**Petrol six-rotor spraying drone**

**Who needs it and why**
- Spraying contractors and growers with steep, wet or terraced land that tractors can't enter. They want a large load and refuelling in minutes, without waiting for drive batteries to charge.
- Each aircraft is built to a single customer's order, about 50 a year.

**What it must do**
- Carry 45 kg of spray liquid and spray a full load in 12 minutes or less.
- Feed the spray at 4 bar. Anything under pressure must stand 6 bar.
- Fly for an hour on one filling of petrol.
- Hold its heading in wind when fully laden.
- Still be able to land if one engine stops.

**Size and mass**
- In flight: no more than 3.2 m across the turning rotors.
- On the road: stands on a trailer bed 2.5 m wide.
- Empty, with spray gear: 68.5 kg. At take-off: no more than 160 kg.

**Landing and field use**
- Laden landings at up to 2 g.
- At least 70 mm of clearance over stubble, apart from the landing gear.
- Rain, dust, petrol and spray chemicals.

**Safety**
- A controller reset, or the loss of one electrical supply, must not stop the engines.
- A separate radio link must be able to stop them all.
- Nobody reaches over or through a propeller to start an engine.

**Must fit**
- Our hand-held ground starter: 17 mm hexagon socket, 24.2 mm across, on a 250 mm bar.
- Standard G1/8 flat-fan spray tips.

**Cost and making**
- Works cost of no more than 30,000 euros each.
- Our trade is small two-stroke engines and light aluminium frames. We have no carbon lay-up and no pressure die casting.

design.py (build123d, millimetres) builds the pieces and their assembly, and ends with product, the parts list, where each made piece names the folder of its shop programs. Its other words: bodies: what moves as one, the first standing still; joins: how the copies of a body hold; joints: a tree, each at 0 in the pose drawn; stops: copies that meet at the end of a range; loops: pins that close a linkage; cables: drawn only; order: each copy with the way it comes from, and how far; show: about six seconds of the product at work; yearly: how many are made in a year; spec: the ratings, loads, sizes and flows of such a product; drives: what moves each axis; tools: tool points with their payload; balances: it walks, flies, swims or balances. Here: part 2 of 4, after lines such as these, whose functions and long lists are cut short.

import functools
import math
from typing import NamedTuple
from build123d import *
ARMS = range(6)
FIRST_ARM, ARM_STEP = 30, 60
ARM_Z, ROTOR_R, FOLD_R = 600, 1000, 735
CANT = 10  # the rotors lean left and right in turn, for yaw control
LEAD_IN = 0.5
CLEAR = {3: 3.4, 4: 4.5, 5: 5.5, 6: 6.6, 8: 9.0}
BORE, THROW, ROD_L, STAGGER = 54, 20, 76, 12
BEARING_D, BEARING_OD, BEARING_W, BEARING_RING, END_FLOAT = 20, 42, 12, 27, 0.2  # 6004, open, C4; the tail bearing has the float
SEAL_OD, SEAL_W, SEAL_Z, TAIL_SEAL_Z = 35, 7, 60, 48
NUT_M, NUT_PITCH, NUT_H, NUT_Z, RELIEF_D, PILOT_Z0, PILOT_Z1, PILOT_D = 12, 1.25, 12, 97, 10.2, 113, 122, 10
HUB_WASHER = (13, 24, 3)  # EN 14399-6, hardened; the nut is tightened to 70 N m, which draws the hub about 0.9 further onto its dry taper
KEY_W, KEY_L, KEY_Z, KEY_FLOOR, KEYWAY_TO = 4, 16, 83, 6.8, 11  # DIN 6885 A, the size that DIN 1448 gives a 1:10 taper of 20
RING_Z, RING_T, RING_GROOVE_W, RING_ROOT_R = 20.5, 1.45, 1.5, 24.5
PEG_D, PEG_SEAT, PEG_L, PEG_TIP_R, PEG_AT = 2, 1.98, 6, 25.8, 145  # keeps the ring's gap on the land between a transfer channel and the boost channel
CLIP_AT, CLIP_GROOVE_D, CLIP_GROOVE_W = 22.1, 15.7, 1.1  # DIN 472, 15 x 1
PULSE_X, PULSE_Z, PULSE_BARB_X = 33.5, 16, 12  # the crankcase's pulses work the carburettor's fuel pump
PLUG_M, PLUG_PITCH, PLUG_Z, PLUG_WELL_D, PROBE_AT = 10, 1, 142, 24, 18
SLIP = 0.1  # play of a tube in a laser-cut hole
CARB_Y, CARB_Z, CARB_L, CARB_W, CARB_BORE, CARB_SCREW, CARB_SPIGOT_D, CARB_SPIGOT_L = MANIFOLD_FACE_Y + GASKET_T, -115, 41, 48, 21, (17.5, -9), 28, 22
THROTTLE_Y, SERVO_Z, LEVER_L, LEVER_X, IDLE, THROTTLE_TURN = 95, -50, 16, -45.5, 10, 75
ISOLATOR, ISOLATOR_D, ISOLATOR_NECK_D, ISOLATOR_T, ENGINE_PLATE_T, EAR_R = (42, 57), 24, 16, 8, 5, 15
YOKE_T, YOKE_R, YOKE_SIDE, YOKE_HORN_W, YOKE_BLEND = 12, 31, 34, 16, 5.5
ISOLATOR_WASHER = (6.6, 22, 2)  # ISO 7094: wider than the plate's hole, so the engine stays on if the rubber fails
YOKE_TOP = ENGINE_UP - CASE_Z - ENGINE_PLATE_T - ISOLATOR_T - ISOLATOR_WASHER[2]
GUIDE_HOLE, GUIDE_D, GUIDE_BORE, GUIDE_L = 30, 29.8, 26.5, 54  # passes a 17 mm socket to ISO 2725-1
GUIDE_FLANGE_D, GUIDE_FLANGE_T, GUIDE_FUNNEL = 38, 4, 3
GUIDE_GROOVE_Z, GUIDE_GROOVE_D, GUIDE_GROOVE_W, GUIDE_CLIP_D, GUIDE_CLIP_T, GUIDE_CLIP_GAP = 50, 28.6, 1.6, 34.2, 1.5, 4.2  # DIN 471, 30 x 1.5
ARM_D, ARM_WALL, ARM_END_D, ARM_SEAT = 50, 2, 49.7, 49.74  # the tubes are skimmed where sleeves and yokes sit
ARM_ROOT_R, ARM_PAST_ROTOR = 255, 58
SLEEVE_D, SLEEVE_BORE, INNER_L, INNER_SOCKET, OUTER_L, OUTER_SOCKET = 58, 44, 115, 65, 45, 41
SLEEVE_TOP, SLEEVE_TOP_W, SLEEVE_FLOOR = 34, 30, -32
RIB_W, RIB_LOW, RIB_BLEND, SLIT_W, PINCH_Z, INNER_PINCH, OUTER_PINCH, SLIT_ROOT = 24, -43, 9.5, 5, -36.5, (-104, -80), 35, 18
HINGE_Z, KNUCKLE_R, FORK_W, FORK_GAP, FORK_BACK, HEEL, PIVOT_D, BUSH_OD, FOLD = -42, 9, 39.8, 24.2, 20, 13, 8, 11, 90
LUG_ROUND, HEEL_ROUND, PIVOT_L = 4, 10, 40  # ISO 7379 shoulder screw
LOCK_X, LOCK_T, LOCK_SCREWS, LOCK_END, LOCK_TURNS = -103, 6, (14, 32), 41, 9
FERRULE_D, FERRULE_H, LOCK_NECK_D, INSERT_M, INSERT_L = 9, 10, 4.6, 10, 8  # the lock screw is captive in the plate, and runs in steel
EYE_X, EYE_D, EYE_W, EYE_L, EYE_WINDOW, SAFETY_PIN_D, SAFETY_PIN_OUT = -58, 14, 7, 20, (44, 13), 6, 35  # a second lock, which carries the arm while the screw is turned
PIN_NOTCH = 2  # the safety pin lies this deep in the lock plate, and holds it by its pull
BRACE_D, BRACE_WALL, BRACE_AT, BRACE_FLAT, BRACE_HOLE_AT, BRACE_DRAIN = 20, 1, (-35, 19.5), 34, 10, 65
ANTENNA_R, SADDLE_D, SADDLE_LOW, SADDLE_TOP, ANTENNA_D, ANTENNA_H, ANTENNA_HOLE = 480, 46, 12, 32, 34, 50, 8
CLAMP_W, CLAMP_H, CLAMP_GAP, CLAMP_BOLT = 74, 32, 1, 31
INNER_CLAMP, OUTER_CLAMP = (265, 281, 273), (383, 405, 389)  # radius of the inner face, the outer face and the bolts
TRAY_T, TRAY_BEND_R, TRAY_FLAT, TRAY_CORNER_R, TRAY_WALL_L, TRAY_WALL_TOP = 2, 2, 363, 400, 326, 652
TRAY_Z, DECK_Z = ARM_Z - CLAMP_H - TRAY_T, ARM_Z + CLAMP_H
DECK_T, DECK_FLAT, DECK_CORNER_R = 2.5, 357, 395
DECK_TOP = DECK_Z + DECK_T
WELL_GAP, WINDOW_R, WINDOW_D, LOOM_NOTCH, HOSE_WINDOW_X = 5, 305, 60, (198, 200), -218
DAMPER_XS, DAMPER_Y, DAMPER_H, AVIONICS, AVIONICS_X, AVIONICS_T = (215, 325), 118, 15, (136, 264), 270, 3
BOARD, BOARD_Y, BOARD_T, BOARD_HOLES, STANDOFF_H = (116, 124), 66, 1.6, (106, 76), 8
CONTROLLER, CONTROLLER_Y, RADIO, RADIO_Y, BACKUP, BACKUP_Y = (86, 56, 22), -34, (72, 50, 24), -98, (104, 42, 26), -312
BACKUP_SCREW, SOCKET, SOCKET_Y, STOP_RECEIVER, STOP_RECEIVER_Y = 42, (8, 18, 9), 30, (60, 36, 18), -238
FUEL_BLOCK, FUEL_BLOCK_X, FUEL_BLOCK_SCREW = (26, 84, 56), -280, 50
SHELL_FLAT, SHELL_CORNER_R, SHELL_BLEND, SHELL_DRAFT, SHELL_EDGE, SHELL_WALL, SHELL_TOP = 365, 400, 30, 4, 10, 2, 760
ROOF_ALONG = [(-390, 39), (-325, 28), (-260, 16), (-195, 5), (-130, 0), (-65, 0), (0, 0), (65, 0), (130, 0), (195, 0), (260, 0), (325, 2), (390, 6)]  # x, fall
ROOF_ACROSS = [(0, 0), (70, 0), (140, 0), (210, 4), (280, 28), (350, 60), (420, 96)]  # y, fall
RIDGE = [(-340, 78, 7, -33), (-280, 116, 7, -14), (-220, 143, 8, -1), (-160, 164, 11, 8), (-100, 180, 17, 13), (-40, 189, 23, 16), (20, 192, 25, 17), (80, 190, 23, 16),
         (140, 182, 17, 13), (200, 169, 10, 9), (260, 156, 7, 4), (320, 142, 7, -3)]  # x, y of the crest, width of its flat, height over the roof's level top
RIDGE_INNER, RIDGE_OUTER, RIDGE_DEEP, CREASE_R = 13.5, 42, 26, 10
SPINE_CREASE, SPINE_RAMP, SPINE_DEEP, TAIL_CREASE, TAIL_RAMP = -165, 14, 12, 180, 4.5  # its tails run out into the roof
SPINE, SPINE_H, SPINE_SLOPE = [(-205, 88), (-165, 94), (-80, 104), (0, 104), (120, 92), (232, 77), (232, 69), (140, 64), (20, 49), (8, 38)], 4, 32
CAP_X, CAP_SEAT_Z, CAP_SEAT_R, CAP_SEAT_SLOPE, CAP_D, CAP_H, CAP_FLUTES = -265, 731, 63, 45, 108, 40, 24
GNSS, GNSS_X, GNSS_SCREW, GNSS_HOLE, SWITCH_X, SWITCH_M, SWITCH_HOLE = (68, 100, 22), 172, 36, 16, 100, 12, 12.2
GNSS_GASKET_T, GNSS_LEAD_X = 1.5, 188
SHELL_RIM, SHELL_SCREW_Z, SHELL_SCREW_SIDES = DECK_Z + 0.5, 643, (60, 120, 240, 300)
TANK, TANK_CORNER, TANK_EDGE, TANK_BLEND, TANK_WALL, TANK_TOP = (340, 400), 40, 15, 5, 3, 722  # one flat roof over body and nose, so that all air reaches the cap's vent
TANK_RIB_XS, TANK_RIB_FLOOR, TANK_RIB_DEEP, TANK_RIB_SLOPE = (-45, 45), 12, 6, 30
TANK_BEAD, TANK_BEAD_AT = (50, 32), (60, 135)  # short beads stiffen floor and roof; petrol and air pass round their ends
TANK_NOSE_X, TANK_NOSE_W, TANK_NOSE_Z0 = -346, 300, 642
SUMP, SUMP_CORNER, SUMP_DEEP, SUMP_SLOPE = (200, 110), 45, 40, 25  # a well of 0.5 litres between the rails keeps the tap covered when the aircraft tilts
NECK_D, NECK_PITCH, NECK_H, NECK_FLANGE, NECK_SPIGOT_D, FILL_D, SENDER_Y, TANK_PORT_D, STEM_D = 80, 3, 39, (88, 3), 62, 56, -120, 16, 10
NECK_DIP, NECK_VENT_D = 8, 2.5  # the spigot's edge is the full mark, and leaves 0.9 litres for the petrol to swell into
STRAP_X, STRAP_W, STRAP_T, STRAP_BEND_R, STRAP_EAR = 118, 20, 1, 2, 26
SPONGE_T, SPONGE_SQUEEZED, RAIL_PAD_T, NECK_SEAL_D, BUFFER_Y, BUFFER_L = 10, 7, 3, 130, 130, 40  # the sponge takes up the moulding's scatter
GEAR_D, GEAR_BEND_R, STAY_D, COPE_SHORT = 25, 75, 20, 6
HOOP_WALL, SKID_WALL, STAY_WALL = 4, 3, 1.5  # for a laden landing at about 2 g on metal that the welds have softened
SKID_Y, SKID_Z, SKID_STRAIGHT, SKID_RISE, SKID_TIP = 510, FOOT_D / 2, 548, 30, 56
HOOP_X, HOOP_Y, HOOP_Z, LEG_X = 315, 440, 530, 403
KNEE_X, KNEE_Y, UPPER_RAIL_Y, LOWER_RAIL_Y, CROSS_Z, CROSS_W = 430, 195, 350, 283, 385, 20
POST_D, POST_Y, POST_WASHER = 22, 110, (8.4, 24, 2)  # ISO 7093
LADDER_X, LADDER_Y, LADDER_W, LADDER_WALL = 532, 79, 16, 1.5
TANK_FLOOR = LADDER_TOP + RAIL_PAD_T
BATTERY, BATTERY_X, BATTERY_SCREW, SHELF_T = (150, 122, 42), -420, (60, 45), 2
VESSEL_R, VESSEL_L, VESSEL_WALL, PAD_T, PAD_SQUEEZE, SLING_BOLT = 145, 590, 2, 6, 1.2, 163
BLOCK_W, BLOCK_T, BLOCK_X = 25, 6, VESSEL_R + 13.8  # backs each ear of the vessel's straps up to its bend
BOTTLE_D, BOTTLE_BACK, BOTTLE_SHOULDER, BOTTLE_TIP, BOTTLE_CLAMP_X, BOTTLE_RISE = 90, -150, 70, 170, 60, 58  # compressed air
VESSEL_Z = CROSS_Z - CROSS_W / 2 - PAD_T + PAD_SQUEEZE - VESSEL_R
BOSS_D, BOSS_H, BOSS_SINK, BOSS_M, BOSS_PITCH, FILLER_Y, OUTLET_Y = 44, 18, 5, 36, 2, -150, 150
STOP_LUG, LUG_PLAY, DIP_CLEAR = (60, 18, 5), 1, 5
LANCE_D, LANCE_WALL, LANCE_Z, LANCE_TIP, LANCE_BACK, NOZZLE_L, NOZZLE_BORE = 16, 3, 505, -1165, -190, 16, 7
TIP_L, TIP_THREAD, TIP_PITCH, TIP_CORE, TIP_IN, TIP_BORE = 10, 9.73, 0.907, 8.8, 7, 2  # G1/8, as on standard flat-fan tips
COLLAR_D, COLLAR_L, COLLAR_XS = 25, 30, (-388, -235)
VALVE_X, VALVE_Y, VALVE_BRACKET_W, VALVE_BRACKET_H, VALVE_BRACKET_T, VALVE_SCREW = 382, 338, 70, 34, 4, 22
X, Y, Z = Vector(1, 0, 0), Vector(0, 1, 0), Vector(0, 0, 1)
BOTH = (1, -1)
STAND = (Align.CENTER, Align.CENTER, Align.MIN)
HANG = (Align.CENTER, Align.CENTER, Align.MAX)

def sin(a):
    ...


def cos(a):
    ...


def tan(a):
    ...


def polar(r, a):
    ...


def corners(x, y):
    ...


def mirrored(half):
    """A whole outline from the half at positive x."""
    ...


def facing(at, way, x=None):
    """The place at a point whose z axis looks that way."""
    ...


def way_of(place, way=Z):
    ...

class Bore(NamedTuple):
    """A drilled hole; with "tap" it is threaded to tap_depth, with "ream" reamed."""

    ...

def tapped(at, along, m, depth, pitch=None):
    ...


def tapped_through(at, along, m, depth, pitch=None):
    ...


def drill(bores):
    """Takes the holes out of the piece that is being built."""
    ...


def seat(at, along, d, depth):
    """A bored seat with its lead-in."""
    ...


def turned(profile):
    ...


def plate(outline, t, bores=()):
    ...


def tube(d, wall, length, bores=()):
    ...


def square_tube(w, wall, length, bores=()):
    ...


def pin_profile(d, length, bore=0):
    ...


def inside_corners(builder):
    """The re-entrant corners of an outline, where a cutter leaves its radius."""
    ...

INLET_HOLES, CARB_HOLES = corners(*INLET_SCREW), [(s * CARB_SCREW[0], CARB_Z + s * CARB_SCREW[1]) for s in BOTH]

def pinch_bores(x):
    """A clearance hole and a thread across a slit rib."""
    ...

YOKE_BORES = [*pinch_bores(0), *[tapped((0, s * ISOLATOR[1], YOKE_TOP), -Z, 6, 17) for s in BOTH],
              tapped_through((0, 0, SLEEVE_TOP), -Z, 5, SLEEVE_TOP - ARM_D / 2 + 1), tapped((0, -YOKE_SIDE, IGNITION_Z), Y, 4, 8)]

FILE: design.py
def make_yoke():
    inner, outer = ISOLATOR[1] - YOKE_HORN_W / 2, ISOLATOR[1] + YOKE_HORN_W / 2
    half = [(RIB_W / 2, RIB_LOW), (RIB_W / 2, -10), (YOKE_SIDE - 10, -10), (YOKE_SIDE, 0), (YOKE_SIDE, 22), (outer, 22 + outer - YOKE_SIDE), (outer, YOKE_TOP), (inner, YOKE_TOP),
            (inner, SLEEVE_TOP + inner - 24), (24, SLEEVE_TOP)]
    with BuildSketch() as outline:
        Polygon(*mirrored(half), align=None)
        Circle(YOKE_R)
        fillet(inside_corners(outline), YOKE_BLEND)
    with BuildPart() as part:
        extrude(Plane.YZ * outline.sketch, amount=YOKE_T / 2, both=True)
        seat((YOKE_T / 2, 0, 0), -X, ARM_SEAT, YOKE_T)
        Box(YOKE_T, SLIT_W, -RIB_LOW, align=HANG, mode=Mode.SUBTRACT)
        drill(YOKE_BORES)
    return part.part


# ================================================================ arms: sleeves lie along x, with the fold's joint face at x = 0
INNER_ARM_L = FOLD_R - INNER_L + INNER_SOCKET - ARM_ROOT_R
OUTER_ARM_R = FOLD_R + OUTER_L - OUTER_SOCKET
OUTER_ARM_L = ROTOR_R + ARM_PAST_ROTOR - OUTER_ARM_R
INNER_ARM_BORES = [Bore((ARM_D / 2, 0, ANTENNA_R - ARM_ROOT_R), -X, ANTENNA_HOLE, 2 * ARM_WALL)]  # antenna lead, or a drain where it looks down
INNER_ARM_BORES += [Bore((s * ARM_D / 2, 0, r - ARM_ROOT_R), -s * X, d, 2 * ARM_WALL) for s in BOTH for r, d in ((INNER_CLAMP[2], 5.2), (FOLD_R + EYE_X, 6.2))]  # these clock it in the clamp and in the sleeve
INNER_ARM_ENDS, OUTER_ARM_ENDS = (0, INNER_SOCKET + 1), (OUTER_SOCKET + 1, ARM_PAST_ROTOR + ISOLATOR[0] + YOKE_T / 2 + 1)  # the skimmed length at each end
OUTER_ARM_BORES = [*[Bore((ARM_D / 2, 0, ROTOR_R + s * ISOLATOR[0] - OUTER_ARM_R), -X, 5.2, 2 * ARM_WALL) for s in BOTH],
                   *[Bore((*polar(ARM_D / 2, s * CANT), FOLD_R + x - OUTER_ARM_R), -Vector(polar(1, s * CANT)), 5.2, 2 * ARM_WALL) for s in BOTH for x in LOCK_SCREWS],
                   Bore((ARM_D / 2, 0, ROTOR_R - OUTER_ARM_R), -X, GUIDE_HOLE, ARM_D)]
INNER_SLEEVE_BORES = [*[b for x in INNER_PINCH for b in pinch_bores(x)], *[tapped((BRACE_AT[0], s * BRACE_AT[1], SLEEVE_FLOOR), Z, 6, 12) for s in BOTH],
                      *[tapped_through((x, 0, SLEEVE_TOP), -Z, m, SLEEVE_TOP - ARM_D / 2 + 1) for x, m in ((LOCK_X, INSERT_M), (EYE_X, 6))],
                      Bore((0, FORK_W / 2, HINGE_Z), -Y, PIVOT_D, FORK_W, ream=True)]
OUTER_SLEEVE_BORES = [*pinch_bores(OUTER_PINCH), *[tapped_through((x, 0, SLEEVE_TOP), -Z, 5, SLEEVE_TOP - ARM_D / 2 + 1) for x in LOCK_SCREWS],
                      Bore((0, RIB_W / 2, HINGE_Z), -Y, BUSH_OD, RIB_W, ream=True)]


def skimmed_end(length):
    """The outside of an arm tube, from its end inward."""
    return [(ARM_END_D / 2 - LEAD_IN, 0), (ARM_END_D / 2, LEAD_IN), (ARM_END_D / 2, length), (ARM_D / 2, length + 2)] if length else [(ARM_D / 2, 0)]


def arm_tube(length, ends, bores):
    inside = ARM_D / 2 - ARM_WALL
    with BuildPart() as part:
        add(turned([(inside, 0), *skimmed_end(ends[0]), *[(r, length - z) for r, z in skimmed_end(ends[1])[::-1]], (inside, length)]))
        drill(bores)
    return part.part


def make_inner_arm():
    return arm_tube(INNER_ARM_L, INNER_ARM_ENDS, INNER_ARM_BORES)


def make_outer_arm():
    return arm_tube(OUTER_ARM_L, OUTER_ARM_ENDS, OUTER_ARM_BORES)


def make_starter_guide():
    """Leads the starter's socket through the arm, and keeps it off hose and loom. The flange bears on z = 0."""
    r, rim, bore = GUIDE_D / 2, GUIDE_FLANGE_D / 2, GUIDE_BORE / 2
    with BuildPart() as part:
        with BuildSketch(Plane.XZ) as section:
            Polygon((bore + GUIDE_FUNNEL, -GUIDE_FLANGE_T), (rim, -GUIDE_FLANGE_T), (rim, 0), (r, 0), (r, GUIDE_L), (bore, GUIDE_L), (bore, GUIDE_FUNNEL - GUIDE_FLANGE_T), align=None)
            chamfer([*section.vertices().group_by(Axis.Y)[-1], section.vertices().sort_by_distance((rim, -GUIDE_FLANGE_T))[0]], LEAD_IN)
            with Locations((GUIDE_GROOVE_D / 2, GUIDE_GROOVE_Z)):
                Rectangle(r, GUIDE_GROOVE_W, align=(Align.MIN, Align.MIN), mode=Mode.SUBTRACT)
        revolve(axis=Axis.Z)
    return part.part


def sleeve_section(width, low):
    """A disc with the flat for the lock plate above, and a rib of that width below."""
    with BuildSketch(Plane.YZ) as section:
        Circle(SLEEVE_D / 2)
        Rectangle(width, -low, align=(Align.CENTER, Align.MAX))
        if width < SLEEVE_D:
            fillet(inside_corners(section), RIB_BLEND)
        Polygon(*mirrored([(SLEEVE_D / 2 * cos(30), SLEEVE_D / 2 * sin(30)), (SLEEVE_TOP_W / 2, SLEEVE_TOP)]), align=None)
    return section.sketch


def make_inner_sleeve():
    shoulder = INNER_SOCKET - INNER_L
    with BuildPart() as part:
        extrude(sleeve_section(SLEEVE_D, SLEEVE_FLOOR), amount=shoulder)
        extrude(Pos(shoulder, 0, 0) * sleeve_section(RIB_W, RIB_LOW), amount=-INNER_SOCKET)
        with BuildSketch(Plane.XZ) as lug:
            with Locations((0, HINGE_Z)):
                Circle(KNUCKLE_R)
                Rectangle(2 * KNUCKLE_R, KNUCKLE_R, align=(Align.CENTER, Align.MIN))
                Rectangle(KNUCKLE_R, SLEEVE_FLOOR - HINGE_Z, align=(Align.MAX, Align.MIN))
            fillet(lug.vertices().sort_by_distance((KNUCKLE_R, HINGE_Z + KNUCKLE_R))[0], LUG_ROUND)
        extrude(amount=FORK_W / 2, both=True)
        with BuildSketch(Plane.XY.offset(HINGE_Z + HEEL)):  # its floor stops the folded arm
            RectangleRounded(2 * FORK_BACK, FORK_GAP, 4.2)
        extrude(amount=-2 * HEEL, mode=Mode.SUBTRACT)
        seat((-INNER_L, 0, 0), X, ARM_SEAT, INNER_SOCKET)
        with BuildSketch():
            with Locations((-INNER_L, 0)):
                SlotOverall(2 * (INNER_SOCKET - 5), SLIT_W)
        extrude(amount=RIB_LOW, mode=Mode.SUBTRACT)
        seat((0, 0, 0), -X, SLEEVE_BORE, INNER_L)
        drill(INNER_SLEEVE_BORES)
    return part.part


def make_outer_sleeve():
    with BuildPart() as part:
        extrude(sleeve_section(RIB_W, RIB_LOW), amount=OUTER_L)
        with BuildSketch(Plane.XZ) as knuckle:
            top, low = HINGE_Z + KNUCKLE_R, HINGE_Z - HEEL
            Polygon((-HEEL, top), (-HEEL, low), (4, low), (OUTER_L, RIB_LOW), (OUTER_L, top), align=None)
            fillet(knuckle.vertices().sort_by_distance((-HEEL, top))[0], HEEL_ROUND)
        extrude(amount=RIB_W / 2, both=True)
        seat((OUTER_L, 0, 0), -X, ARM_SEAT, OUTER_SOCKET)
        with BuildSketch():
            with Locations((OUTER_L, 0)):
                SlotOverall(2 * (OUTER_L - SLIT_ROOT), SLIT_W)
        extrude(amount=low, mode=Mode.SUBTRACT)
        seat((0, 0, 0), X, SLEEVE_BORE, OUTER_L)
        drill(OUTER_SLEEVE_BORES)
    return part.part


BUSH = pin_profile(BUSH_OD + 0.04, RIB_W, PIVOT_D + 0.03)


def make_fold_bush():
    return turned(BUSH)


LOCK_BORES = [Bore((LOCK_X, 0, LOCK_T), -Z, FERRULE_D, LOCK_T, ream=True), *[Bore((x, 0, LOCK_T), -Z, CLEAR[5], LOCK_T) for x in LOCK_SCREWS]]


def make_lock_plate():
    with BuildSketch() as outline:
        with Locations((LOCK_X, 0)):
            Circle(SLEEVE_TOP_W / 2)
            Rectangle(LOCK_END - LOCK_X, SLEEVE_TOP_W, align=(Align.MIN, Align.CENTER))
        fillet(outline.vertices().group_by(Axis.X)[-1], 3)
        with BuildSketch(mode=Mode.PRIVATE) as window:
            Polygon((-26, 0), (0, -11), (0, 11), align=None)
            fillet(window.vertices(), 2)
        add(window.sketch, mode=Mode.SUBTRACT)
        with Locations((EYE_X, 0)):
            RectangleRounded(*EYE_WINDOW, 3, mode=Mode.SUBTRACT)
    with BuildPart() as part:
        extrude(outline.sketch, amount=LOCK_T, dir=Z)
        with Locations((EYE_X, 0, LOCK_T)):
            Box(SAFETY_PIN_D, SLEEVE_TOP_W, PIN_NOTCH, align=HANG, mode=Mode.SUBTRACT)
        drill(LOCK_BORES)
    return part.part


BRACE_SPAN = 2 * ((FOLD_R + BRACE_AT[0]) * sin(ARM_STEP / 2) - BRACE_AT[1] * cos(ARM_STEP / 2))
BRACE_R = (FOLD_R + BRACE_AT[0]) * cos(ARM_STEP / 2) + BRACE_AT[1] * sin(ARM_STEP / 2)
BRACE_L = BRACE_SPAN + 2 * BRACE_HOLE_AT


BRACE_BORES = [bore for s in BOTH for bore in (Bore((s * BRACE_SPAN / 2, 0, -BRACE_WALL), Z, CLEAR[6], 2 * BRACE_WALL),
                                               Bore((s * (BRACE_L / 2 - BRACE_DRAIN), 0, -BRACE_D / 2), Z, 3, BRACE_D / 2))]  # drains


def make_brace():
    """A tube whose ends are pressed flat."""
    wide, blend = math.pi * (BRACE_D - BRACE_WALL) / 2 + BRACE_WALL, 1.2 * BRACE_D
    flat_at = BRACE_L / 2 - BRACE_FLAT
    with BuildPart() as half:
        for inset, mode in ((0, Mode.ADD), (BRACE_WALL, Mode.SUBTRACT)):
            with BuildSketch(Plane.YZ):
                Circle(BRACE_D / 2 - inset)
            extrude(amount=flat_at - blend, mode=mode)
            with BuildSketch(Plane.YZ.offset(flat_at - blend)):
                Circle(BRACE_D / 2 - inset)
            with BuildSketch(Plane.YZ.offset(flat_at - inset)):
                Ellipse(wide / 2 - 1.5 * inset, 1.05 * BRACE_WALL - 0.75 * inset)
            loft(mode=mode)
        with BuildSketch(Plane.YZ.offset(flat_at)):
            SlotOverall(wide, 2 * BRACE_WALL)
        extrude(amount=BRACE_FLAT)
        drill(BRACE_BORES[:2])
        mirror(about=Plane.YZ)
    return half.part


def make_antenna_saddle():
    with BuildPart() as part:
        with Locations((0, 0, SADDLE_LOW)):
            Cylinder(SADDLE_D / 2, SADDLE_TOP - SADDLE_LOW, align=STAND)
        Cylinder(ARM_D / 2 + 0.1, 2 * SADDLE_D, rotation=(0, 90, 0), mode=Mode.SUBTRACT)
        drill([Bore((0, 0, 0), Z, 12.4, SADDLE_TOP)])
    return part.part


# ================================================================ centre frame
def clamp_bores(radii):
    """Two for the bolts, and one for the screw that fixes the half to tray or deck beforehand."""
    x = radii[2] - radii[0]
    return [*[Bore((x, s * CLAMP_BOLT, CLAMP_H), -Z, CLEAR[6], CLAMP_H - CLAMP_GAP / 2) for s in BOTH], tapped_through((x, 0, CLAMP_H), -Z, 5, CLAMP_H - ARM_D / 2 + 1)]


def clamp_half(radii):
    with BuildPart() as part:
        with Locations((0, 0, CLAMP_GAP / 2)):
            Box(radii[1] - radii[0], CLAMP_W, CLAMP_H - CLAMP_GAP / 2, align=(Align.MIN, Align.CENTER, Align.MIN))
        drill([Bore((0, 0, 0), X, ARM_D, radii[1] - radii[0]), *clamp_bores(radii)])
    return part.part


def make_inner_clamp():
    return clamp_half(INNER_CLAMP)


def make_outer_clamp():
    return clamp_half(OUTER_CLAMP)


def hexagon(flat, corner_r):
    """The body's outline: a hexagon whose corners are cut square to the arms."""
    half = (flat - corner_r * cos(ARM_STEP / 2)) / sin(ARM_STEP / 2)
    return [tuple(Vector(corner_r, s * half).rotate(Axis.Z, FIRST_ARM + ARM_STEP * k))[:2] for k in ARMS for s in (-1, 1)]


CLAMP_HOLES = [tuple(Vector(c[2], s * CLAMP_BOLT).rotate(Axis.Z, FIRST_ARM + ARM_STEP * k))[:2] for k in ARMS for c in (INNER_CLAMP, OUTER_CLAMP) for s in BOTH]
INNER_FIXINGS, OUTER_FIXINGS = ([polar(c[2], FIRST_ARM + ARM_STEP * k) for k in ARMS] for c in (INNER_CLAMP, OUTER_CLAMP))
POSTS = corners(HOOP_X, POST_Y)
DAMPERS = [(x, s * DAMPER_Y) for x in DAMPER_XS for s in BOTH]
STRAP_SCREW_Y = TANK[1] / 2 + WELL_GAP + STRAP_EAR - 9
CLINCH_HOLE, DECK_NUTS = 5.4, DAMPERS + corners(STRAP_X, STRAP_SCREW_Y)
DECK_BORES = [Bore((x, y, DECK_T), -Z, CLINCH_HOLE, DECK_T) for x, y in DECK_NUTS]


def frame_openings():
    """What tray and deck have in common: the tank's well, windows and the clamp bolts' holes."""
    with BuildSketch() as openings:
        RectangleRounded(TANK[0] + 2 * WELL_GAP, TANK[1] + 2 * WELL_GAP, TANK_CORNER + WELL_GAP)
        with Locations((LOOM_NOTCH[0] / 2, 0)):
            RectangleRounded(*LOOM_NOTCH, 8)
        with Locations(*[polar(WINDOW_R, a) for a in SHELL_SCREW_SIDES]):
            Circle(WINDOW_D / 2)
        with Locations((AVIONICS_X, 0), (HOSE_WINDOW_X, 0)):
            SlotOverall(150, 44, rotation=90)
        with Locations(*CLAMP_HOLES):
            Circle(CLEAR[6] / 2)
        with Locations(*INNER_FIXINGS, *OUTER_FIXINGS):
            Circle(5.2 / 2)
    return openings.sketch


def tray_floor():
    with BuildSketch() as floor:
        RegularPolygon(TRAY_FLAT, len(ARMS), major_radius=False, rotation=FIRST_ARM)
        Polygon(*hexagon(TRAY_FLAT + 10, TRAY_CORNER_R), align=None, mode=Mode.INTERSECT)
        with PolarLocations(TRAY_CORNER_R - 15, len(ARMS), FIRST_ARM):
            Rectangle(30, CLAMP_W)
        add(frame_openings(), mode=Mode.SUBTRACT)
        with Locations(*POSTS):
            Circle(CLEAR[8] / 2, mode=Mode.SUBTRACT)
        with Locations(*[(FUEL_BLOCK_X, s * FUEL_BLOCK_SCREW) for s in BOTH], *[(s * BACKUP_SCREW, BACKUP_Y) for s in BOTH]):
            Circle(CLEAR[4] / 2, mode=Mode.SUBTRACT)
    return floor.sketch


TRAY_BEND = 90 + SHELL_DRAFT
TRAY_WALL_H = (TRAY_WALL_TOP - TRAY_Z - TRAY_T - TRAY_BEND_R) / cos(SHELL_DRAFT)
SHELL_SCREW_UP = (SHELL_SCREW_Z - TRAY_Z - TRAY_T - TRAY_BEND_R) / cos(SHELL_DRAFT)
SKIRT_OUT = Vector(cos(SHELL_DRAFT), 0, sin(SHELL_DRAFT))
SKIRT_UP = Vector(-sin(SHELL_DRAFT), 0, cos(SHELL_DRAFT))
WALL_ROOT = Vector(TRAY_FLAT, 0, TRAY_Z + TRAY_T + TRAY_BEND_R) + SKIRT_OUT * TRAY_BEND_R  # on the wall's inner face
SHELL_FIXINGS = [Rot(0, 0, a) * facing(WALL_ROOT + SKIRT_UP * SHELL_SCREW_UP, SKIRT_OUT) for a in SHELL_SCREW_SIDES]
SHELL_SCREW_OUT = (Vector(SHELL_FLAT, 0, DECK_Z) - WALL_ROOT).dot(SKIRT_OUT)


def make_tray():
    with BuildPart() as wall:
        with BuildSketch(Plane.XZ):
            with BuildLine():
                bend = CenterArc((TRAY_FLAT, TRAY_Z + TRAY_T + TRAY_BEND_R), TRAY_BEND_R + TRAY_T / 2, -90, TRAY_BEND)
                PolarLine(bend @ 1, TRAY_WALL_H, TRAY_BEND)
            trace(line_width=TRAY_T)
        extrude(amount=TRAY_WALL_L / 2, both=True)
    with BuildPart() as part:
        extrude(Pos(0, 0, TRAY_Z) * tray_floor(), amount=TRAY_T)
        with PolarLocations(0, len(ARMS)):
            add(wall.part)
        drill([Bore(at.position, way_of(at), CLINCH_HOLE, TRAY_T) for at in SHELL_FIXINGS])
    return part.part


def make_deck():
    with BuildSketch() as outline:
        Polygon(*hexagon(DECK_FLAT, DECK_CORNER_R), align=None)
        with PolarLocations(DECK_CORNER_R - 15, len(ARMS), FIRST_ARM):
            RectangleRounded(30, CLAMP_W, 5)
        add(frame_openings(), mode=Mode.SUBTRACT)
    return plate(outline.sketch, DECK_T, DECK_BORES)


BOARD_POSTS = [(x, BOARD_Y + y) for x, y in corners(BOARD_HOLES[0] / 2, BOARD_HOLES[1] / 2)]
AVIONICS_BORES = [tapped_through((x, y, AVIONICS_T), -Z, 3, AVIONICS_T) for x, y in BOARD_POSTS]


def make_avionics_tray():
    with BuildSketch() as outline:
        RectangleRounded(*AVIONICS, 10)
        with Locations((0, BOARD_Y)):
            RectangleRounded(54, 90, 10, mode=Mode.SUBTRACT)
        with Locations(*[(x - AVIONICS_X, y) for x, y in DAMPERS]):
            Circle(CLEAR[4] / 2, mode=Mode.SUBTRACT)
    return plate(outline.sketch, AVIONICS_T, AVIONICS_BORES)


def make_power_board():
    with BuildSketch() as outline:
        Rectangle(*BOARD)
    return plate(outline.sketch, BOARD_T, [Bore((x, y, 0), Z, 3.2, BOARD_T) for x, y in corners(BOARD_HOLES[0] / 2, BOARD_HOLES[1] / 2)])


# ================================================================ shell
def ridge(side, inset):
    """One of the two long ridges; the flat on its crest is a crescent."""
    with BuildPart() as part:
        for x, y, flat, high in RIDGE:
            top, shoulder = SHELL_TOP + high - inset, y + flat - inset / 2
            section = [(y, top), (shoulder, top), (shoulder + 2 * RIDGE_DEEP / tan(RIDGE_OUTER), top - 2 * RIDGE_DEEP),
                       (y - RIDGE_DEEP / tan(RIDGE_INNER), top - 2 * RIDGE_DEEP), (y - RIDGE_DEEP / tan(RIDGE_INNER), top - RIDGE_DEEP)]
            with BuildSketch(Plane.YZ.offset(x)) as rib:
                Polygon(*[(side * u, v) for u, v in section], align=None)
                fillet(rib.vertices().group_by(Axis.Y)[-1], CREASE_R - inset)
        loft()
    return part.part


def shell_form(inset, low):
    """The solid under the shell's outer face (inset 0) or its inner face, down to z = low."""
    with BuildPart() as roof:
        for x, fall in ROOF_ALONG:
            with BuildSketch(Plane.YZ.offset(x)):
                with BuildLine():
                    crown = Spline(*[(y, SHELL_TOP - inset - fall - drop) for y, drop in [(-y, d) for y, d in ROOF_ACROSS[:0:-1]] + ROOF_ACROSS])
                    Polyline(crown @ 1, ((crown @ 1).X, TRAY_Z), ((crown @ 0).X, TRAY_Z), crown @ 0)
                make_face()
        loft()
    with BuildPart() as part:
        lean = inset + (low - DECK_Z) * tan(SHELL_DRAFT)
        with BuildSketch(Plane.XY.offset(low)) as outline:
            Polygon(*hexagon(SHELL_FLAT - lean, SHELL_CORNER_R - lean), align=None)
            fillet(outline.vertices(), SHELL_BLEND - lean)
        extrude(amount=SHELL_TOP + 10 - low, taper=SHELL_DRAFT)
        add(roof.part, mode=Mode.INTERSECT)
        fillet(max(part.faces(), key=lambda f: f.center().Z).edges(), SHELL_EDGE - inset)
        for side in BOTH:
            add(ridge(side, inset))
        with BuildPart(mode=Mode.PRIVATE) as spine:  # a swallow tail, between whose tips the panel lies
            with BuildSketch(Plane.XY.offset(SHELL_TOP + SPINE_H - inset)) as top:
                Polygon(*[(x, -y) for x, y in SPINE], *SPINE[::-1], align=None)
                if inset:
                    offset(amount=-inset * tan(SPINE_SLOPE / 2), kind=Kind.INTERSECTION, mode=Mode.REPLACE)
            with BuildSketch(Plane.XY.offset(SHELL_TOP + SPINE_H - SPINE_DEEP - inset)):
                offset(top.sketch_local, SPINE_DEEP / tan(SPINE_SLOPE), kind=Kind.INTERSECTION)
            loft(ruled=True)
            fillet(spine.edges().group_by(Axis.Z)[-1], CREASE_R - inset)
            for x, ramp in ((SPINE_CREASE, -SPINE_RAMP), (TAIL_CREASE, TAIL_RAMP)):
                split(bisect_by=Plane((x, 0, SHELL_TOP + SPINE_H - inset), z_dir=(sin(ramp), 0, cos(ramp))), keep=Keep.BOTTOM)
        add(spine.part)
        with Locations((CAP_X, 0, CAP_SEAT_Z - inset)):
            r = CAP_SEAT_R + inset * tan(CAP_SEAT_SLOPE / 2)
            Cone(r, r + CAP_H / tan(CAP_SEAT_SLOPE), CAP_H, align=STAND, mode=Mode.SUBTRACT)
        bank = part.faces().filter_by(GeomType.CONE).sort_by_distance((CAP_X, 0, CAP_SEAT_Z))[0]
        fillet([e for e in bank.edges() if e.geom_type != GeomType.CIRCLE], CREASE_R - inset)
    return part.part

SHELL_BORES = [Bore((CAP_X, 0, CAP_SEAT_Z + 1), -Z, CAP_D + 6, 5), Bore((SWITCH_X, 0, SHELL_TOP + 1), -Z, SWITCH_HOLE, 5), Bore((GNSS_LEAD_X, 0, SHELL_TOP + 1), -Z, GNSS_HOLE, 5),
               *[Bore((GNSS_X, s * GNSS_SCREW, SHELL_TOP + 1), -Z, CLEAR[4], 5) for s in BOTH],
               *[Bore(at.position + way_of(at) * 6, -way_of(at), CLEAR[4], 6) for at in SHELL_FIXINGS]]


def make_shell():
    with BuildPart() as part:
        add(shell_form(0, SHELL_RIM) - shell_form(SHELL_WALL, DECK_Z - 5))
        drill(SHELL_BORES)
    return part.part


def make_receiver_gasket():
    with BuildSketch() as outline:
        RectangleRounded(GNSS[0] - 2, GNSS[1] - 2, 7)
        RectangleRounded(GNSS[0] - 16, GNSS[1] - 44, 4, mode=Mode.SUBTRACT)
    return plate(outline.sketch, GNSS_GASKET_T, [Bore((0, s * GNSS_SCREW, 0), Z, CLEAR[4], GNSS_GASKET_T) for s in BOTH])


# ================================================================ fuel tank
NECK_TOP = TANK_TOP + NECK_H
NECK = [(FILL_D / 2, NECK_H), (NECK_D / 2 - 2, NECK_H), (NECK_D / 2, NECK_H - 2), (NECK_D / 2, NECK_FLANGE[1]), (NECK_FLANGE[0] / 2, NECK_FLANGE[1]), (NECK_FLANGE[0] / 2, 0),
        (NECK_SPIGOT_D / 2 - SLIP, 0), (NECK_SPIGOT_D / 2 - SLIP, -NECK_DIP), (FILL_D / 2, -NECK_DIP)]
NECK_BORES = [Bore((0, s * NECK_SPIGOT_D / 2, -TANK_WALL - NECK_VENT_D / 2), -s * Y, NECK_VENT_D, 2 * TANK_WALL) for s in BOTH]
TANK_PORTS = [(0, 0, TANK_FLOOR - SUMP_DEEP), (0, SENDER_Y, TANK_FLOOR)]  # tap, sender
TANK_BORES = [Bore((CAP_X, 0, TANK_TOP), -Z, NECK_SPIGOT_D, 2 * TANK_WALL), *[Bore(at, Z, TANK_PORT_D, 2 * TANK_WALL) for at in TANK_PORTS]]


def tank_ribs(inset):
    """What the stiffening grooves take out of the two side walls."""
    floor, wall = TANK_RIB_FLOOR / 2 + inset * tan(TANK_RIB_SLOPE / 2), TANK[1] / 2 - inset
    with BuildSketch() as grooves:
        with Locations(*[(x, 0) for x in TANK_RIB_XS]):
            Polygon(*mirrored([(floor, wall - TANK_RIB_DEEP), (floor + (TANK_RIB_DEEP + 1) / tan(TANK_RIB_SLOPE), wall + 1)]), align=None)
        mirror(about=Plane.XZ)
    return grooves.sketch


def tank_form(inset):
    front, floor, spare, less = -TANK[0] / 2 + inset, TANK_FLOOR + inset, 2 * TANK_EDGE, inset * tan(45 - SUMP_SLOPE / 2)
    with BuildPart() as nose:
        with Locations((TANK_NOSE_X + inset, 0, TANK_NOSE_Z0 + inset)):
            Box(-TANK_NOSE_X, TANK_NOSE_W - 2 * inset, TANK_TOP + spare - TANK_NOSE_Z0 - inset, align=(Align.MIN, Align.CENTER, Align.MIN))
        fillet(nose.edges(), TANK_EDGE - inset)
    with BuildPart() as sump:
        with BuildSketch(Plane.XY.offset(floor)):
            RectangleRounded(SUMP[0] - 2 * less, SUMP[1] - 2 * less, SUMP_CORNER - less)
        extrude(amount=-SUMP_DEEP, taper=SUMP_SLOPE)
        fillet(sump.edges().group_by(Axis.Z)[0], TANK_EDGE - inset)
    with BuildPart() as part:
        with BuildSketch(Plane.XY.offset(floor)):
            RectangleRounded(TANK[0] - 2 * inset, TANK[1] - 2 * inset, TANK_CORNER - inset)
        extrude(amount=TANK_TOP + 2 * spare - floor)
        fillet(part.edges().group_by(Axis.Z)[0], TANK_EDGE - inset)
        add(nose.part)
        fillet([e for e in part.edges() if abs(e.center().X - front) < 0.01 and abs(e.center().Y) < TANK_NOSE_W / 2 + 1 and TANK_NOSE_Z0 - 1 < e.center().Z < TANK_TOP + spare + 1], TANK_BLEND + inset)
        split(bisect_by=Plane.XY.offset(TANK_TOP - inset), keep=Keep.BOTTOM)
        fillet(part.edges().group_by(Axis.Z)[-1], TANK_EDGE - inset)
        add(sump.part)
        fillet([e for e in part.edges() if abs(e.center().Z - floor) < 0.01 and abs(e.center().X) < SUMP[0] / 2 + 1 and abs(e.center().Y) < SUMP[1] / 2 + 1], TANK_BLEND + inset)
        extrude(tank_ribs(inset), amount=TANK_TOP, dir=Z, mode=Mode.SUBTRACT)
        for z, way in ((floor, 1), (TANK_TOP - inset, -1)):
            with BuildSketch(Plane.XY.offset(z)):
                with Locations(*corners(*TANK_BEAD_AT)):
                    SlotCenterToCenter(TANK_BEAD[0], TANK_BEAD[1] + 2 * inset * tan(TANK_RIB_SLOPE / 2), rotation=90)
            extrude(amount=way * TANK_RIB_DEEP, taper=90 - TANK_RIB_SLOPE, mode=Mode.SUBTRACT)
    return part.part


def make_fuel_tank():
    with BuildPart() as part:
        add(tank_form(0))
        add(tank_form(TANK_WALL), mode=Mode.SUBTRACT)
        drill(TANK_BORES)
    return part.part


def make_filler_neck():
    with BuildPart() as part:
        add(turned(NECK))
        drill(NECK_BORES)
    return part.part


def pad(length, width, t):
    with BuildSketch() as outline:
        RectangleRounded(length, width, 2)
    return plate(outline.sketch, t)


def make_rail_pad():
    return pad(TANK[0] - 2 * TANK_EDGE, LADDER_W - 2, RAIL_PAD_T)


def make_strap_pad():
    return pad(TANK[1] - 2 * TANK_EDGE, STRAP_W, SPONGE_T)


def make_neck_seal():
    """The shell presses it onto the tank, so that spilt petrol and rain run off over the nose."""
    return ring(NECK_FLANGE[0], NECK_SEAL_D, SPONGE_T)


def strap(half_width, drop, radius, hole, hole_at, ear):
    """A U of strip, with its back on z = 0 and two ears whose far faces lie at z = -drop."""
    mid, ear_r = STRAP_T / 2, STRAP_BEND_R + STRAP_T / 2
    with BuildPart() as part:
        with BuildSketch(Plane.XZ):
            with BuildLine():
                back = CenterArc((half_width - radius, -radius), radius + mid, 90, -90)
                leg = Line(back @ 1, (half_width + mid, mid + ear_r - drop))
                heel = CenterArc((half_width + mid + ear_r, mid + ear_r - drop), ear_r, 180, 90)
                Line(heel @ 1, (half_width + ear, mid - drop))
                if half_width > radius:
                    Line((0, mid), back @ 0)
            trace(line_width=STRAP_T)
        extrude(amount=STRAP_W / 2, both=True)
        drill([Bore((hole_at, 0, -drop), Z, hole, STRAP_T)])
        mirror(about=Plane.YZ)
    return part.part


TANK_STRAP = (TANK[1] / 2 + WELL_GAP, TANK_TOP + SPONGE_SQUEEZED - DECK_TOP, TANK_EDGE + WELL_GAP, CLEAR[4], STRAP_SCREW_Y, STRAP_EAR)
VESSEL_STRAP = (VESSEL_R, CROSS_Z - CROSS_W / 2 - VESSEL_Z + VESSEL_R, VESSEL_R, CLEAR[6], SLING_BOLT, STRAP_EAR + 2)


def make_tank_strap():
    return strap(*TANK_STRAP)


def make_vessel_strap():
    return strap(*VESSEL_STRAP)


# ================================================================ undercarriage
def on_leg(z):
    """The point at that height on the axis of the leg at +x, +y."""
    return LEG_FOOT + (HOOP_CORNER - LEG_FOOT) * ((z - SKID_Z) / (HOOP_Z - SKID_Z))


def cope(place, at, along, d):
    """The hole-saw cut that fits the piece at that place to a tube of diameter d through that point."""
    back = place.inverse()
    way = way_of(back, Vector(along).normalized())
    return Bore((back * Pos(at)).position - way * d, way, d, 2 * d)


def flip(v, x=1, y=1):
    return Vector(x * v.X, y * v.Y, v.Z)


LEG_FOOT, HOOP_CORNER = Vector(LEG_X, SKID_Y, SKID_Z), Vector(HOOP_X, HOOP_Y, HOOP_Z)
LEG_WAY = (HOOP_CORNER - LEG_FOOT).normalized()
HOOP_BEND = math.degrees(math.acos(-LEG_WAY.Y))
HOOP_BAR = 2 * (HOOP_Y - GEAR_BEND_R * tan(HOOP_BEND / 2))
HOOP_LEG = (HOOP_CORNER - LEG_FOOT).length - GEAR_BEND_R * tan(HOOP_BEND / 2) - COPE_SHORT
HOOP_AT = facing((HOOP_X, 0, HOOP_Z), Y.cross(flip(LEG_WAY, y=0)), x=Y)
HOOP_BORES = [cope(HOOP_AT, flip(LEG_FOOT, y=s), X, GEAR_D) for s in BOTH]
CROSS = on_leg(CROSS_Z)
CROSS_L = 2 * (CROSS.Y - COPE_SHORT)
CROSS_AT = facing((CROSS.X, -CROSS_L / 2, CROSS_Z), Y, x=X)
CROSS_BORES = [cope(CROSS_AT, flip(CROSS, y=s), flip(LEG_WAY, y=s), GEAR_D) for s in BOTH]
UPPER_RAIL_L = 2 * (HOOP_X - COPE_SHORT)
UPPER_RAIL_AT = facing((-UPPER_RAIL_L / 2, UPPER_RAIL_Y, HOOP_Z), X, x=Y)
UPPER_RAIL_BORES = [cope(UPPER_RAIL_AT, (s * HOOP_X, UPPER_RAIL_Y, HOOP_Z), Y, GEAR_D) for s in BOTH]
LOWER_RAIL_L = 2 * CROSS.X - CROSS_W
LOWER_RAIL_BORES = [Bore((side * CROSS_W / 2, 0, LOWER_RAIL_L / 2 + s * x), -side * X, d, depth)  # each screw's head passes the near wall and bears on the far one
                    for side, x in ((1, SLING_BOLT), (-1, BOTTLE_CLAMP_X)) for s in BOTH for d, depth in ((CLEAR[6], CROSS_W), (11, CROSS_W / 2))]
KNEE_FOOT, KNEE_TOP = Vector(KNEE_X, SKID_Y, SKID_Z), Vector(CROSS.X, KNEE_Y, CROSS_Z - CROSS_W / 2)
KNEE_L = (KNEE_TOP - KNEE_FOOT).length - COPE_SHORT
KNEE_MITRE = (KNEE_TOP - KNEE_FOOT).get_angle(Z)
POST_H = TRAY_Z - HOOP_Z - COPE_SHORT
POST_BORES = [tapped((0, 0, POST_H), -Z, 8, 16), Bore((0, -GEAR_D, -COPE_SHORT), Y, GEAR_D, 2 * GEAR_D)]


def knee_place(side):
    way = flip(KNEE_TOP - KNEE_FOOT, y=side).normalized()
    return facing(flip(KNEE_FOOT, y=side) + way * COPE_SHORT, way, x=Z - way * way.Z)


def knee_bores(side):
    return [cope(knee_place(side), flip(KNEE_FOOT, y=side), X, GEAR_D)]


def bent_tube(wall, straight, angle, leg, bores=()):
    """A straight along x whose two ends are bent toward -y."""
    with BuildPart() as part:
        with BuildLine():
            Line((-straight / 2, 0), (straight / 2, 0))
            for s in BOTH:
                bend = JernArc((s * straight / 2, 0), (s, 0), GEAR_BEND_R, -s * angle)
                Line(bend @ 1, bend @ 1 + (bend % 1) * leg)
        path = Wire(part.pending_edges)
        with BuildSketch(Plane(path @ 0, z_dir=path % 0)):
            Circle(GEAR_D / 2)
            Circle(GEAR_D / 2 - wall, mode=Mode.SUBTRACT)
        sweep(path=path)
        drill(bores)
    return part.part


def make_skid():
    return bent_tube(SKID_WALL, 2 * SKID_STRAIGHT, SKID_RISE, SKID_TIP)


def make_hoop():
    return bent_tube(HOOP_WALL, HOOP_BAR, HOOP_BEND, HOOP_LEG, HOOP_BORES)


def knee(side):
    with BuildPart() as part:
        add(tube(STAY_D, STAY_WALL, KNEE_L + STAY_D, knee_bores(side)))
        split(bisect_by=Plane((0, 0, KNEE_L), z_dir=(sin(KNEE_MITRE), 0, cos(KNEE_MITRE))), keep=Keep.BOTTOM)
    return part.part


def make_left_knee():
    return knee(1)


def make_right_knee():
    return knee(-1)


def make_cross_bar():
    return square_tube(CROSS_W, STAY_WALL, CROSS_L, CROSS_BORES)


def make_upper_rail():
    return tube(STAY_D, STAY_WALL, UPPER_RAIL_L, UPPER_RAIL_BORES)


def make_lower_rail():
    return square_tube(CROSS_W, STAY_WALL, LOWER_RAIL_L, LOWER_RAIL_BORES)


def make_post():
    with BuildPart() as part:
        Cylinder(POST_D / 2, POST_H, align=STAND)
        drill(POST_BORES)
    return part.part


def make_ladder_rail():
    return square_tube(LADDER_W, LADDER_WALL, 2 * LADDER_X)


def make_ladder_end():
    return square_tube(LADDER_W, LADDER_WALL, 2 * (LADDER_Y - LADDER_W))


def make_battery_shelf():
    with BuildSketch() as outline:
        RectangleRounded(BATTERY[0], 2 * LADDER_Y - 10, 4)
        RectangleRounded(96, 70, 10, mode=Mode.SUBTRACT)
    return plate(outline.sketch, SHELF_T, [Bore((x, y, 0), Z, CLEAR[4], SHELF_T) for x, y in corners(*BATTERY_SCREW)])


# ================================================================ spray gear: the vessel lies along its own y
BOSS_PLACES = [*[facing((0, y, VESSEL_R - BOSS_SINK), Z, x=X) for y in (FILLER_Y, OUTLET_Y)], facing((0, BOSS_SINK - VESSEL_R - VESSEL_L / 2, 0), -Y)]  # air, outlet, filling
VESSEL_BORES = [Bore((0, y, VESSEL_R), -Z, BOSS_D, 3 * VESSEL_WALL) for y in (FILLER_Y, OUTLET_Y)]
FILLING_BORES = [Bore((0, 0, -VESSEL_WALL), Z, BOSS_D, 3 * VESSEL_WALL)]
BOSS = [(BOSS_M / 2, 0), (BOSS_D / 2, 0), (BOSS_D / 2, BOSS_H), (BOSS_M / 2, BOSS_H)]
LANCE_L, LANCE_SPIGOT_R = LANCE_BACK - LANCE_TIP - NOZZLE_L - TIP_L, LANCE_D / 2 - LANCE_WALL - 0.1
NOZZLE = [(NOZZLE_BORE / 2, -8), (LANCE_SPIGOT_R, -8), (LANCE_SPIGOT_R, 0), (LANCE_D / 2, 0), (LANCE_D / 2, NOZZLE_L), (NOZZLE_BORE / 2, NOZZLE_L)]
NOZZLE_BORES = [Bore((0, 0, NOZZLE_L), -Z, TIP_CORE, TIP_IN + 5, TIP_THREAD, TIP_IN + 2, blind=True)]
HOSE_TAIL = [(3, -8), (LANCE_SPIGOT_R, -8), (LANCE_SPIGOT_R, 0), (LANCE_D / 2, 0), (LANCE_D / 2, 5), (4.2, 5), (4.2, 18), (4.8, 18), (4, 24), (3, 24)]
COLLAR = pin_profile(COLLAR_D, COLLAR_L, LANCE_D + 0.5)
COLLAR_BORES = [tapped_through((0, COLLAR_D / 2, COLLAR_L / 2), -Y, 4, 6)]


def make_vessel_shell():
    with BuildPart() as part:
        with BuildSketch(Plane.XZ):
            Circle(VESSEL_R)
            Circle(VESSEL_R - VESSEL_WALL, mode=Mode.SUBTRACT)
        extrude(amount=VESSEL_L / 2, both=True)
        drill(VESSEL_BORES)
    return part.part


def make_vessel_head():
    with BuildPart() as part:
        with BuildSketch(Plane.XZ):
            with Locations((0, VESSEL_R - VESSEL_WALL)):
                Circle(VESSEL_R)
                Circle(VESSEL_R - VESSEL_WALL, mode=Mode.SUBTRACT)
                Rectangle(VESSEL_R, VESSEL_R, align=(Align.MIN, Align.MAX), mode=Mode.INTERSECT)
        revolve(axis=Axis.Z)
    return part.part


def make_filling_head():
    with BuildPart() as part:
        add(make_vessel_head())
        drill(FILLING_BORES)
    return part.part


def make_vessel_boss():
    return turned(BOSS)


def make_vessel_pad():
    return pad(60, CROSS_W - 4, PAD_T)


def make_vessel_lug():
    """It stands on the shell beside a lower rail, and stops the vessel along its axis."""
    with BuildSketch() as outline:
        with Locations((0, VESSEL_R)):
            RectangleRounded(STOP_LUG[0], 2 * STOP_LUG[1], 5)
        Circle(VESSEL_R, mode=Mode.SUBTRACT)
    return plate(outline.sketch, STOP_LUG[2])


BLOCK_BORES = [Bore((SLING_BOLT - BLOCK_X, BLOCK_T / 2, STRAP_W / 2), -Y, CLEAR[6], BLOCK_T)]


def make_strap_block():
    with BuildSketch() as section:
        RectangleRounded(BLOCK_W, BLOCK_T, STRAP_BEND_R)
    return plate(section.sketch, STRAP_W, BLOCK_BORES)


def make_lance():
    return tube(LANCE_D, LANCE_WALL, LANCE_L)


def make_nozzle():
    with BuildPart() as part:
        add(turned(NOZZLE))
        drill(NOZZLE_BORES)
    return part.part


def make_hose_tail():
    return turned(HOSE_TAIL)


def make_lance_collar():
    with BuildPart() as part:
        add(turned(COLLAR))
        drill(COLLAR_BORES)
    return part.part


VALVE_REACH = VALVE_X - HOOP_X
VALVE_BRACKET_BORES = [tapped_through((VALVE_REACH, s * VALVE_SCREW, 0), -X, 4, VALVE_BRACKET_T) for s in BOTH]


def make_valve_bracket():
    """A U of plate whose arms are notched for the hoop, which runs along y through the origin."""
    t, w = VALVE_BRACKET_T, VALVE_BRACKET_W / 2
    with BuildPart() as part:
        with BuildSketch() as section:
            Polygon((0, w), (0, w - t), (VALVE_REACH - t, w - t), (VALVE_REACH - t, t - w), (0, t - w), (0, -w), (VALVE_REACH, -w), (VALVE_REACH, w), align=None)
            outer, inner = section.vertices().group_by(Axis.X)[:0:-1]
            fillet(outer, 2 * t + 1)
            fillet([v for v in section.vertices() if abs(v.X - inner[0].X) < 0.01], t + 1)
        extrude(amount=VALVE_BRACKET_H / 2, both=True)
        drill([Bore((0, -w, 0), Y, GEAR_D, 2 * w), *VALVE_BRACKET_BORES])
    return part.part


# ================================================================ standard parts
CAP_HEAD = {3: (5.5, 2.5), 4: (7, 3), 5: (8.5, 4), 6: (10, 5), 8: (13, 6)}  # ISO 4762: head, key
BUTTON_HEAD = {3: (5.7, 1.65, 2), 4: (7.6, 2.2, 2.5)}  # ISO 7380: head, height, key
LOCKNUT = {6: (10, 5.2, 7)}  # ISO 7040: flats, hexagon, height


def hexagon_prism(flats, z0, z1, mode=Mode.ADD):
    extrude(Pos(0, 0, z0) * Sketch([Face(Wire.make_polygon([polar(flats / 2 / cos(30), a) for a in range(0, 360, 60)]))]), amount=z1 - z0, mode=mode)


def rod(d, z0, z1, mode=Mode.ADD):
    with Locations((0, 0, z0)):
        Cylinder(d / 2, z1 - z0, align=STAND, mode=mode)


def block(size, corner, edge=0):
    with BuildPart() as part:
        with BuildSketch():
            RectangleRounded(size[0], size[1], corner)
        extrude(amount=size[2])
        if edge:
            chamfer(part.edges().group_by(Axis.Z)[-1], edge)
    return part.part


@functools.cache
def make_cap_screw(m, length):
    with BuildPart() as part:
        rod(m, -length, 0)
        rod(CAP_HEAD[m][0], 0, m)
        hexagon_prism(CAP_HEAD[m][1], 0.45 * m, m, Mode.SUBTRACT)
    return part.part


@functools.cache
def make_button_screw(m, length):
    head, high, key = BUTTON_HEAD[m]
    with BuildPart() as part:
        add(turned([(0, -length), (m / 2, -length), (m / 2, 0), (head / 2, 0), (head / 2, 0.2 * high), (0.4 * head, 0.65 * high), (0.65 * key, high), (0, high)]))
        hexagon_prism(key, 0.4 * high, high, Mode.SUBTRACT)
    return part.part


def make_set_screw(m, length):
    with BuildPart() as part:
        rod(m, -length, 0)
        hexagon_prism(m / 2, -m / 2, 0, Mode.SUBTRACT)
    return part.part


def make_shoulder_screw(d, length, m, thread, head, high, key):
    with BuildPart() as part:
        rod(head, 0, high)
        rod(d - 0.03, -length, 0)
        rod(m, -length - thread, -length)
        hexagon_prism(key, 0.4 * high, high, Mode.SUBTRACT)
    return part.part


def make_thumb_screw(m, length, head, high):
    """DIN 653."""  # no knurl is drawn
    return turned([(0, -length), (m / 2, -length), (m / 2, 0), (head / 2 - 0.5, 0), (head / 2, 0.5), (head / 2, high - 0.5), (head / 2 - 0.5, high), (0, high)])


def make_locknut(m):
    flats, hexagon_h, high = LOCKNUT[m]
    with BuildPart() as part:
        hexagon_prism(flats, 0, hexagon_h)
        rod(flats - 0.6, hexagon_h, high)
        rod(m, 0, high, Mode.SUBTRACT)
    return part.part


def make_hub_nut():
    with BuildPart() as part:
        hexagon_prism(18, 0, NUT_H - 3)
        rod(17, NUT_H - 3, NUT_H)
        rod(NUT_M, 0, NUT_H, Mode.SUBTRACT)
    return part.part


def make_clinch_nut():
    return turned([(2, -0.9), (CLINCH_HOLE / 2, -0.9), (CLINCH_HOLE / 2, 0), (3.95, 0), (3.95, 2), (2, 2)])


def make_standoff():
    with BuildPart() as part:
        hexagon_prism(5.5, 0, STANDOFF_H)
        rod(3, -6, 0)
        rod(3, 2, STANDOFF_H, Mode.SUBTRACT)
    return part.part


def make_dowel(d, length):
    return turned(pin_profile(d, length))


def make_key():
    with BuildSketch() as outline:
        SlotOverall(KEY_L, KEY_W)
    return plate(outline.sketch, KEY_W)


def ring(bore, od, width):
    return tube(od, (od - bore) / 2, width)


def make_post_washer():
    return ring(*POST_WASHER)


def make_hub_washer():
    return ring(*HUB_WASHER)


def make_isolator_washer():
    return ring(*ISOLATOR_WASHER)


def make_inner_ring():
    return ring(BEARING_D, BEARING_RING, BEARING_W)


def make_outer_ring():
    """With its balls and cage, which stand back from the faces."""
    r, race = BEARING_RING / 2 + 0.05, BEARING_OD / 2 - 3
    return turned([(race, 0), (BEARING_OD / 2, 0), (BEARING_OD / 2, BEARING_W), (race, BEARING_W), (race, BEARING_W - 0.3), (r, BEARING_W - 0.3), (r, 0.3), (race, 0.3)])


def make_needle_bearing(bore, od, width):
    return ring(bore + 0.03, od, width)


def make_shaft_seal():
    r, outer = BEARING_D / 2, SEAL_OD / 2
    return turned([(outer, 0), (outer, SEAL_W), (r + 1.5, SEAL_W), (r, 2), (r + 1.6, 0.4), (r + 2.5, 0.4), (r + 2.1, 5), (outer - 2, 5), (outer - 2, 0)])


def gapped_ring(bore, od, width, gap):
    with BuildPart() as part:
        add(ring(bore, od, width))
        Box(od, gap, 3 * width, align=(Align.MIN, Align.CENTER, Align.CENTER), mode=Mode.SUBTRACT)
    return part.part


def make_piston_ring():
    with BuildPart() as part:
        add(gapped_ring(2 * RING_ROOT_R + 0.6, BORE - 0.02, RING_T, 0.3))
        Box(PEG_TIP_R + 0.2, PEG_D + 0.4, 3 * RING_T, align=(Align.MIN, Align.CENTER, Align.CENTER), mode=Mode.SUBTRACT)  # notch for the peg
    return part.part


def make_circlip():
    return gapped_ring(12, CLIP_GROOVE_D, 1, 4)


def make_guide_circlip():
    return gapped_ring(GUIDE_GROOVE_D, GUIDE_CLIP_D, GUIDE_CLIP_T, GUIDE_CLIP_GAP)  # its lugs are not drawn


def make_magnet():
    return turned(pin_profile(4, 3))


# ================================================================ bought units
def make_spark_plug():
    with BuildPart() as part:
        rod(PLUG_M, -8.6, 0)
        rod(14, 0, 5)
        hexagon_prism(14, 5, 11)
        rod(9, 11, 23)
        rod(4, 23, 27)
    return part.part


def make_plug_cap():
    with BuildPart() as part:
        rod(13, 12, 30)
        with Locations(facing((0, 0, 24), -Y)):
            Cylinder(4.5, 20, align=STAND)
        rod(8.7, 12, 23, Mode.SUBTRACT)
        rod(4, 23, 27, Mode.SUBTRACT)
    return part.part


def make_temperature_probe():
    with BuildPart() as part:
        rod(4, -5, 0)
        hexagon_prism(6, 0, 4)
    return part.part


def make_pulse_nipple():
    with BuildPart() as part:
        rod(5, -6, 0)
        hexagon_prism(7, 0, 4)
        rod(4, 4, 12)
        rod(2, -6, 12, Mode.SUBTRACT)
    return part.part


def make_hall_sensor():
    with BuildPart() as part:
        with Locations((1, 0)):
            add(block((9.5, 14, 10), 1))
        drill([Bore((0, 0, 0), Z, CLEAR[3], 10)])
    return part.part


def make_carburettor_body():
    """The bore runs along z from the flange; the throttle shaft lies along x."""
    shaft = facing((CARB_W / 2, 0, THROTTLE_Y - CARB_Y), -X)
    with BuildPart() as part:
        add(block((CARB_W, 32, CARB_L), 2))
        rod(CARB_SPIGOT_D, CARB_L, CARB_L + CARB_SPIGOT_L)
        with Locations(*[facing((0, s * 16, CARB_L / 2), s * Y) for s in BOTH]):
            Cylinder(17, 5, align=STAND)  # pump and metering covers
        with Locations(facing((0, 21, CARB_L / 2), Y), facing((PULSE_BARB_X, -21, CARB_L / 2), -Y)):
            Cylinder(2, 8, align=STAND)  # barbs for fuel and pulse
        with Locations(*[facing((CARB_W / 2, -8, z), X) for z in (8, 33)]):
            Cylinder(2.5, 16, align=STAND)  # low and high needles
        with Locations(facing((-CARB_W / 2, 7, CARB_L - 6), -X)):
            Cylinder(4.5, 9, align=STAND)  # knob of the choke, whose flap is not drawn
        with Locations(facing((-10, 21, CARB_L / 2), Y)):
            Sphere(6.5, arc_size1=0, align=None)  # primer bulb
        with Locations(shaft * Pos(0, 0, CARB_W)):
            Cylinder(6, -LEVER_X - CARB_W / 2 - 4, align=STAND)  # return spring
        drill([Bore((0, 0, 0), Z, CARB_BORE, CARB_L + CARB_SPIGOT_L), Bore(shaft.position, -X, 6.06, 2 * CARB_W),
               *[Bore((x, CARB_Z - y, 0), Z, CLEAR[5], CARB_L) for x, y in CARB_HOLES]])
    return part.part


def lever(z):
    """An arm along x, tapped for the link's screw, with its outer face at that height."""
    with BuildPart() as part:
        with BuildSketch(Plane.XY.offset(z)):
            Circle(6)
            with Locations((LEVER_L / 2, 0)):
                SlotCenterToCenter(LEVER_L, 8)
            with Locations((LEVER_L, 0)):
                Circle(1.5, mode=Mode.SUBTRACT)
        extrude(amount=-3)
    return part.part


def make_carburettor_throttle():
    with BuildPart() as part:
        rod(6, -CARB_W / 2, -LEVER_X - 1)
        add(lever(-LEVER_X))
        with Locations(facing((0, 0, 0), Vector(polar(1, -IDLE - THROTTLE_TURN / 2)))):
            Cylinder(CARB_BORE / 2 - 0.2, 1)  # butterfly: 10 degrees open at idle, 85 at full throttle
    return part.part
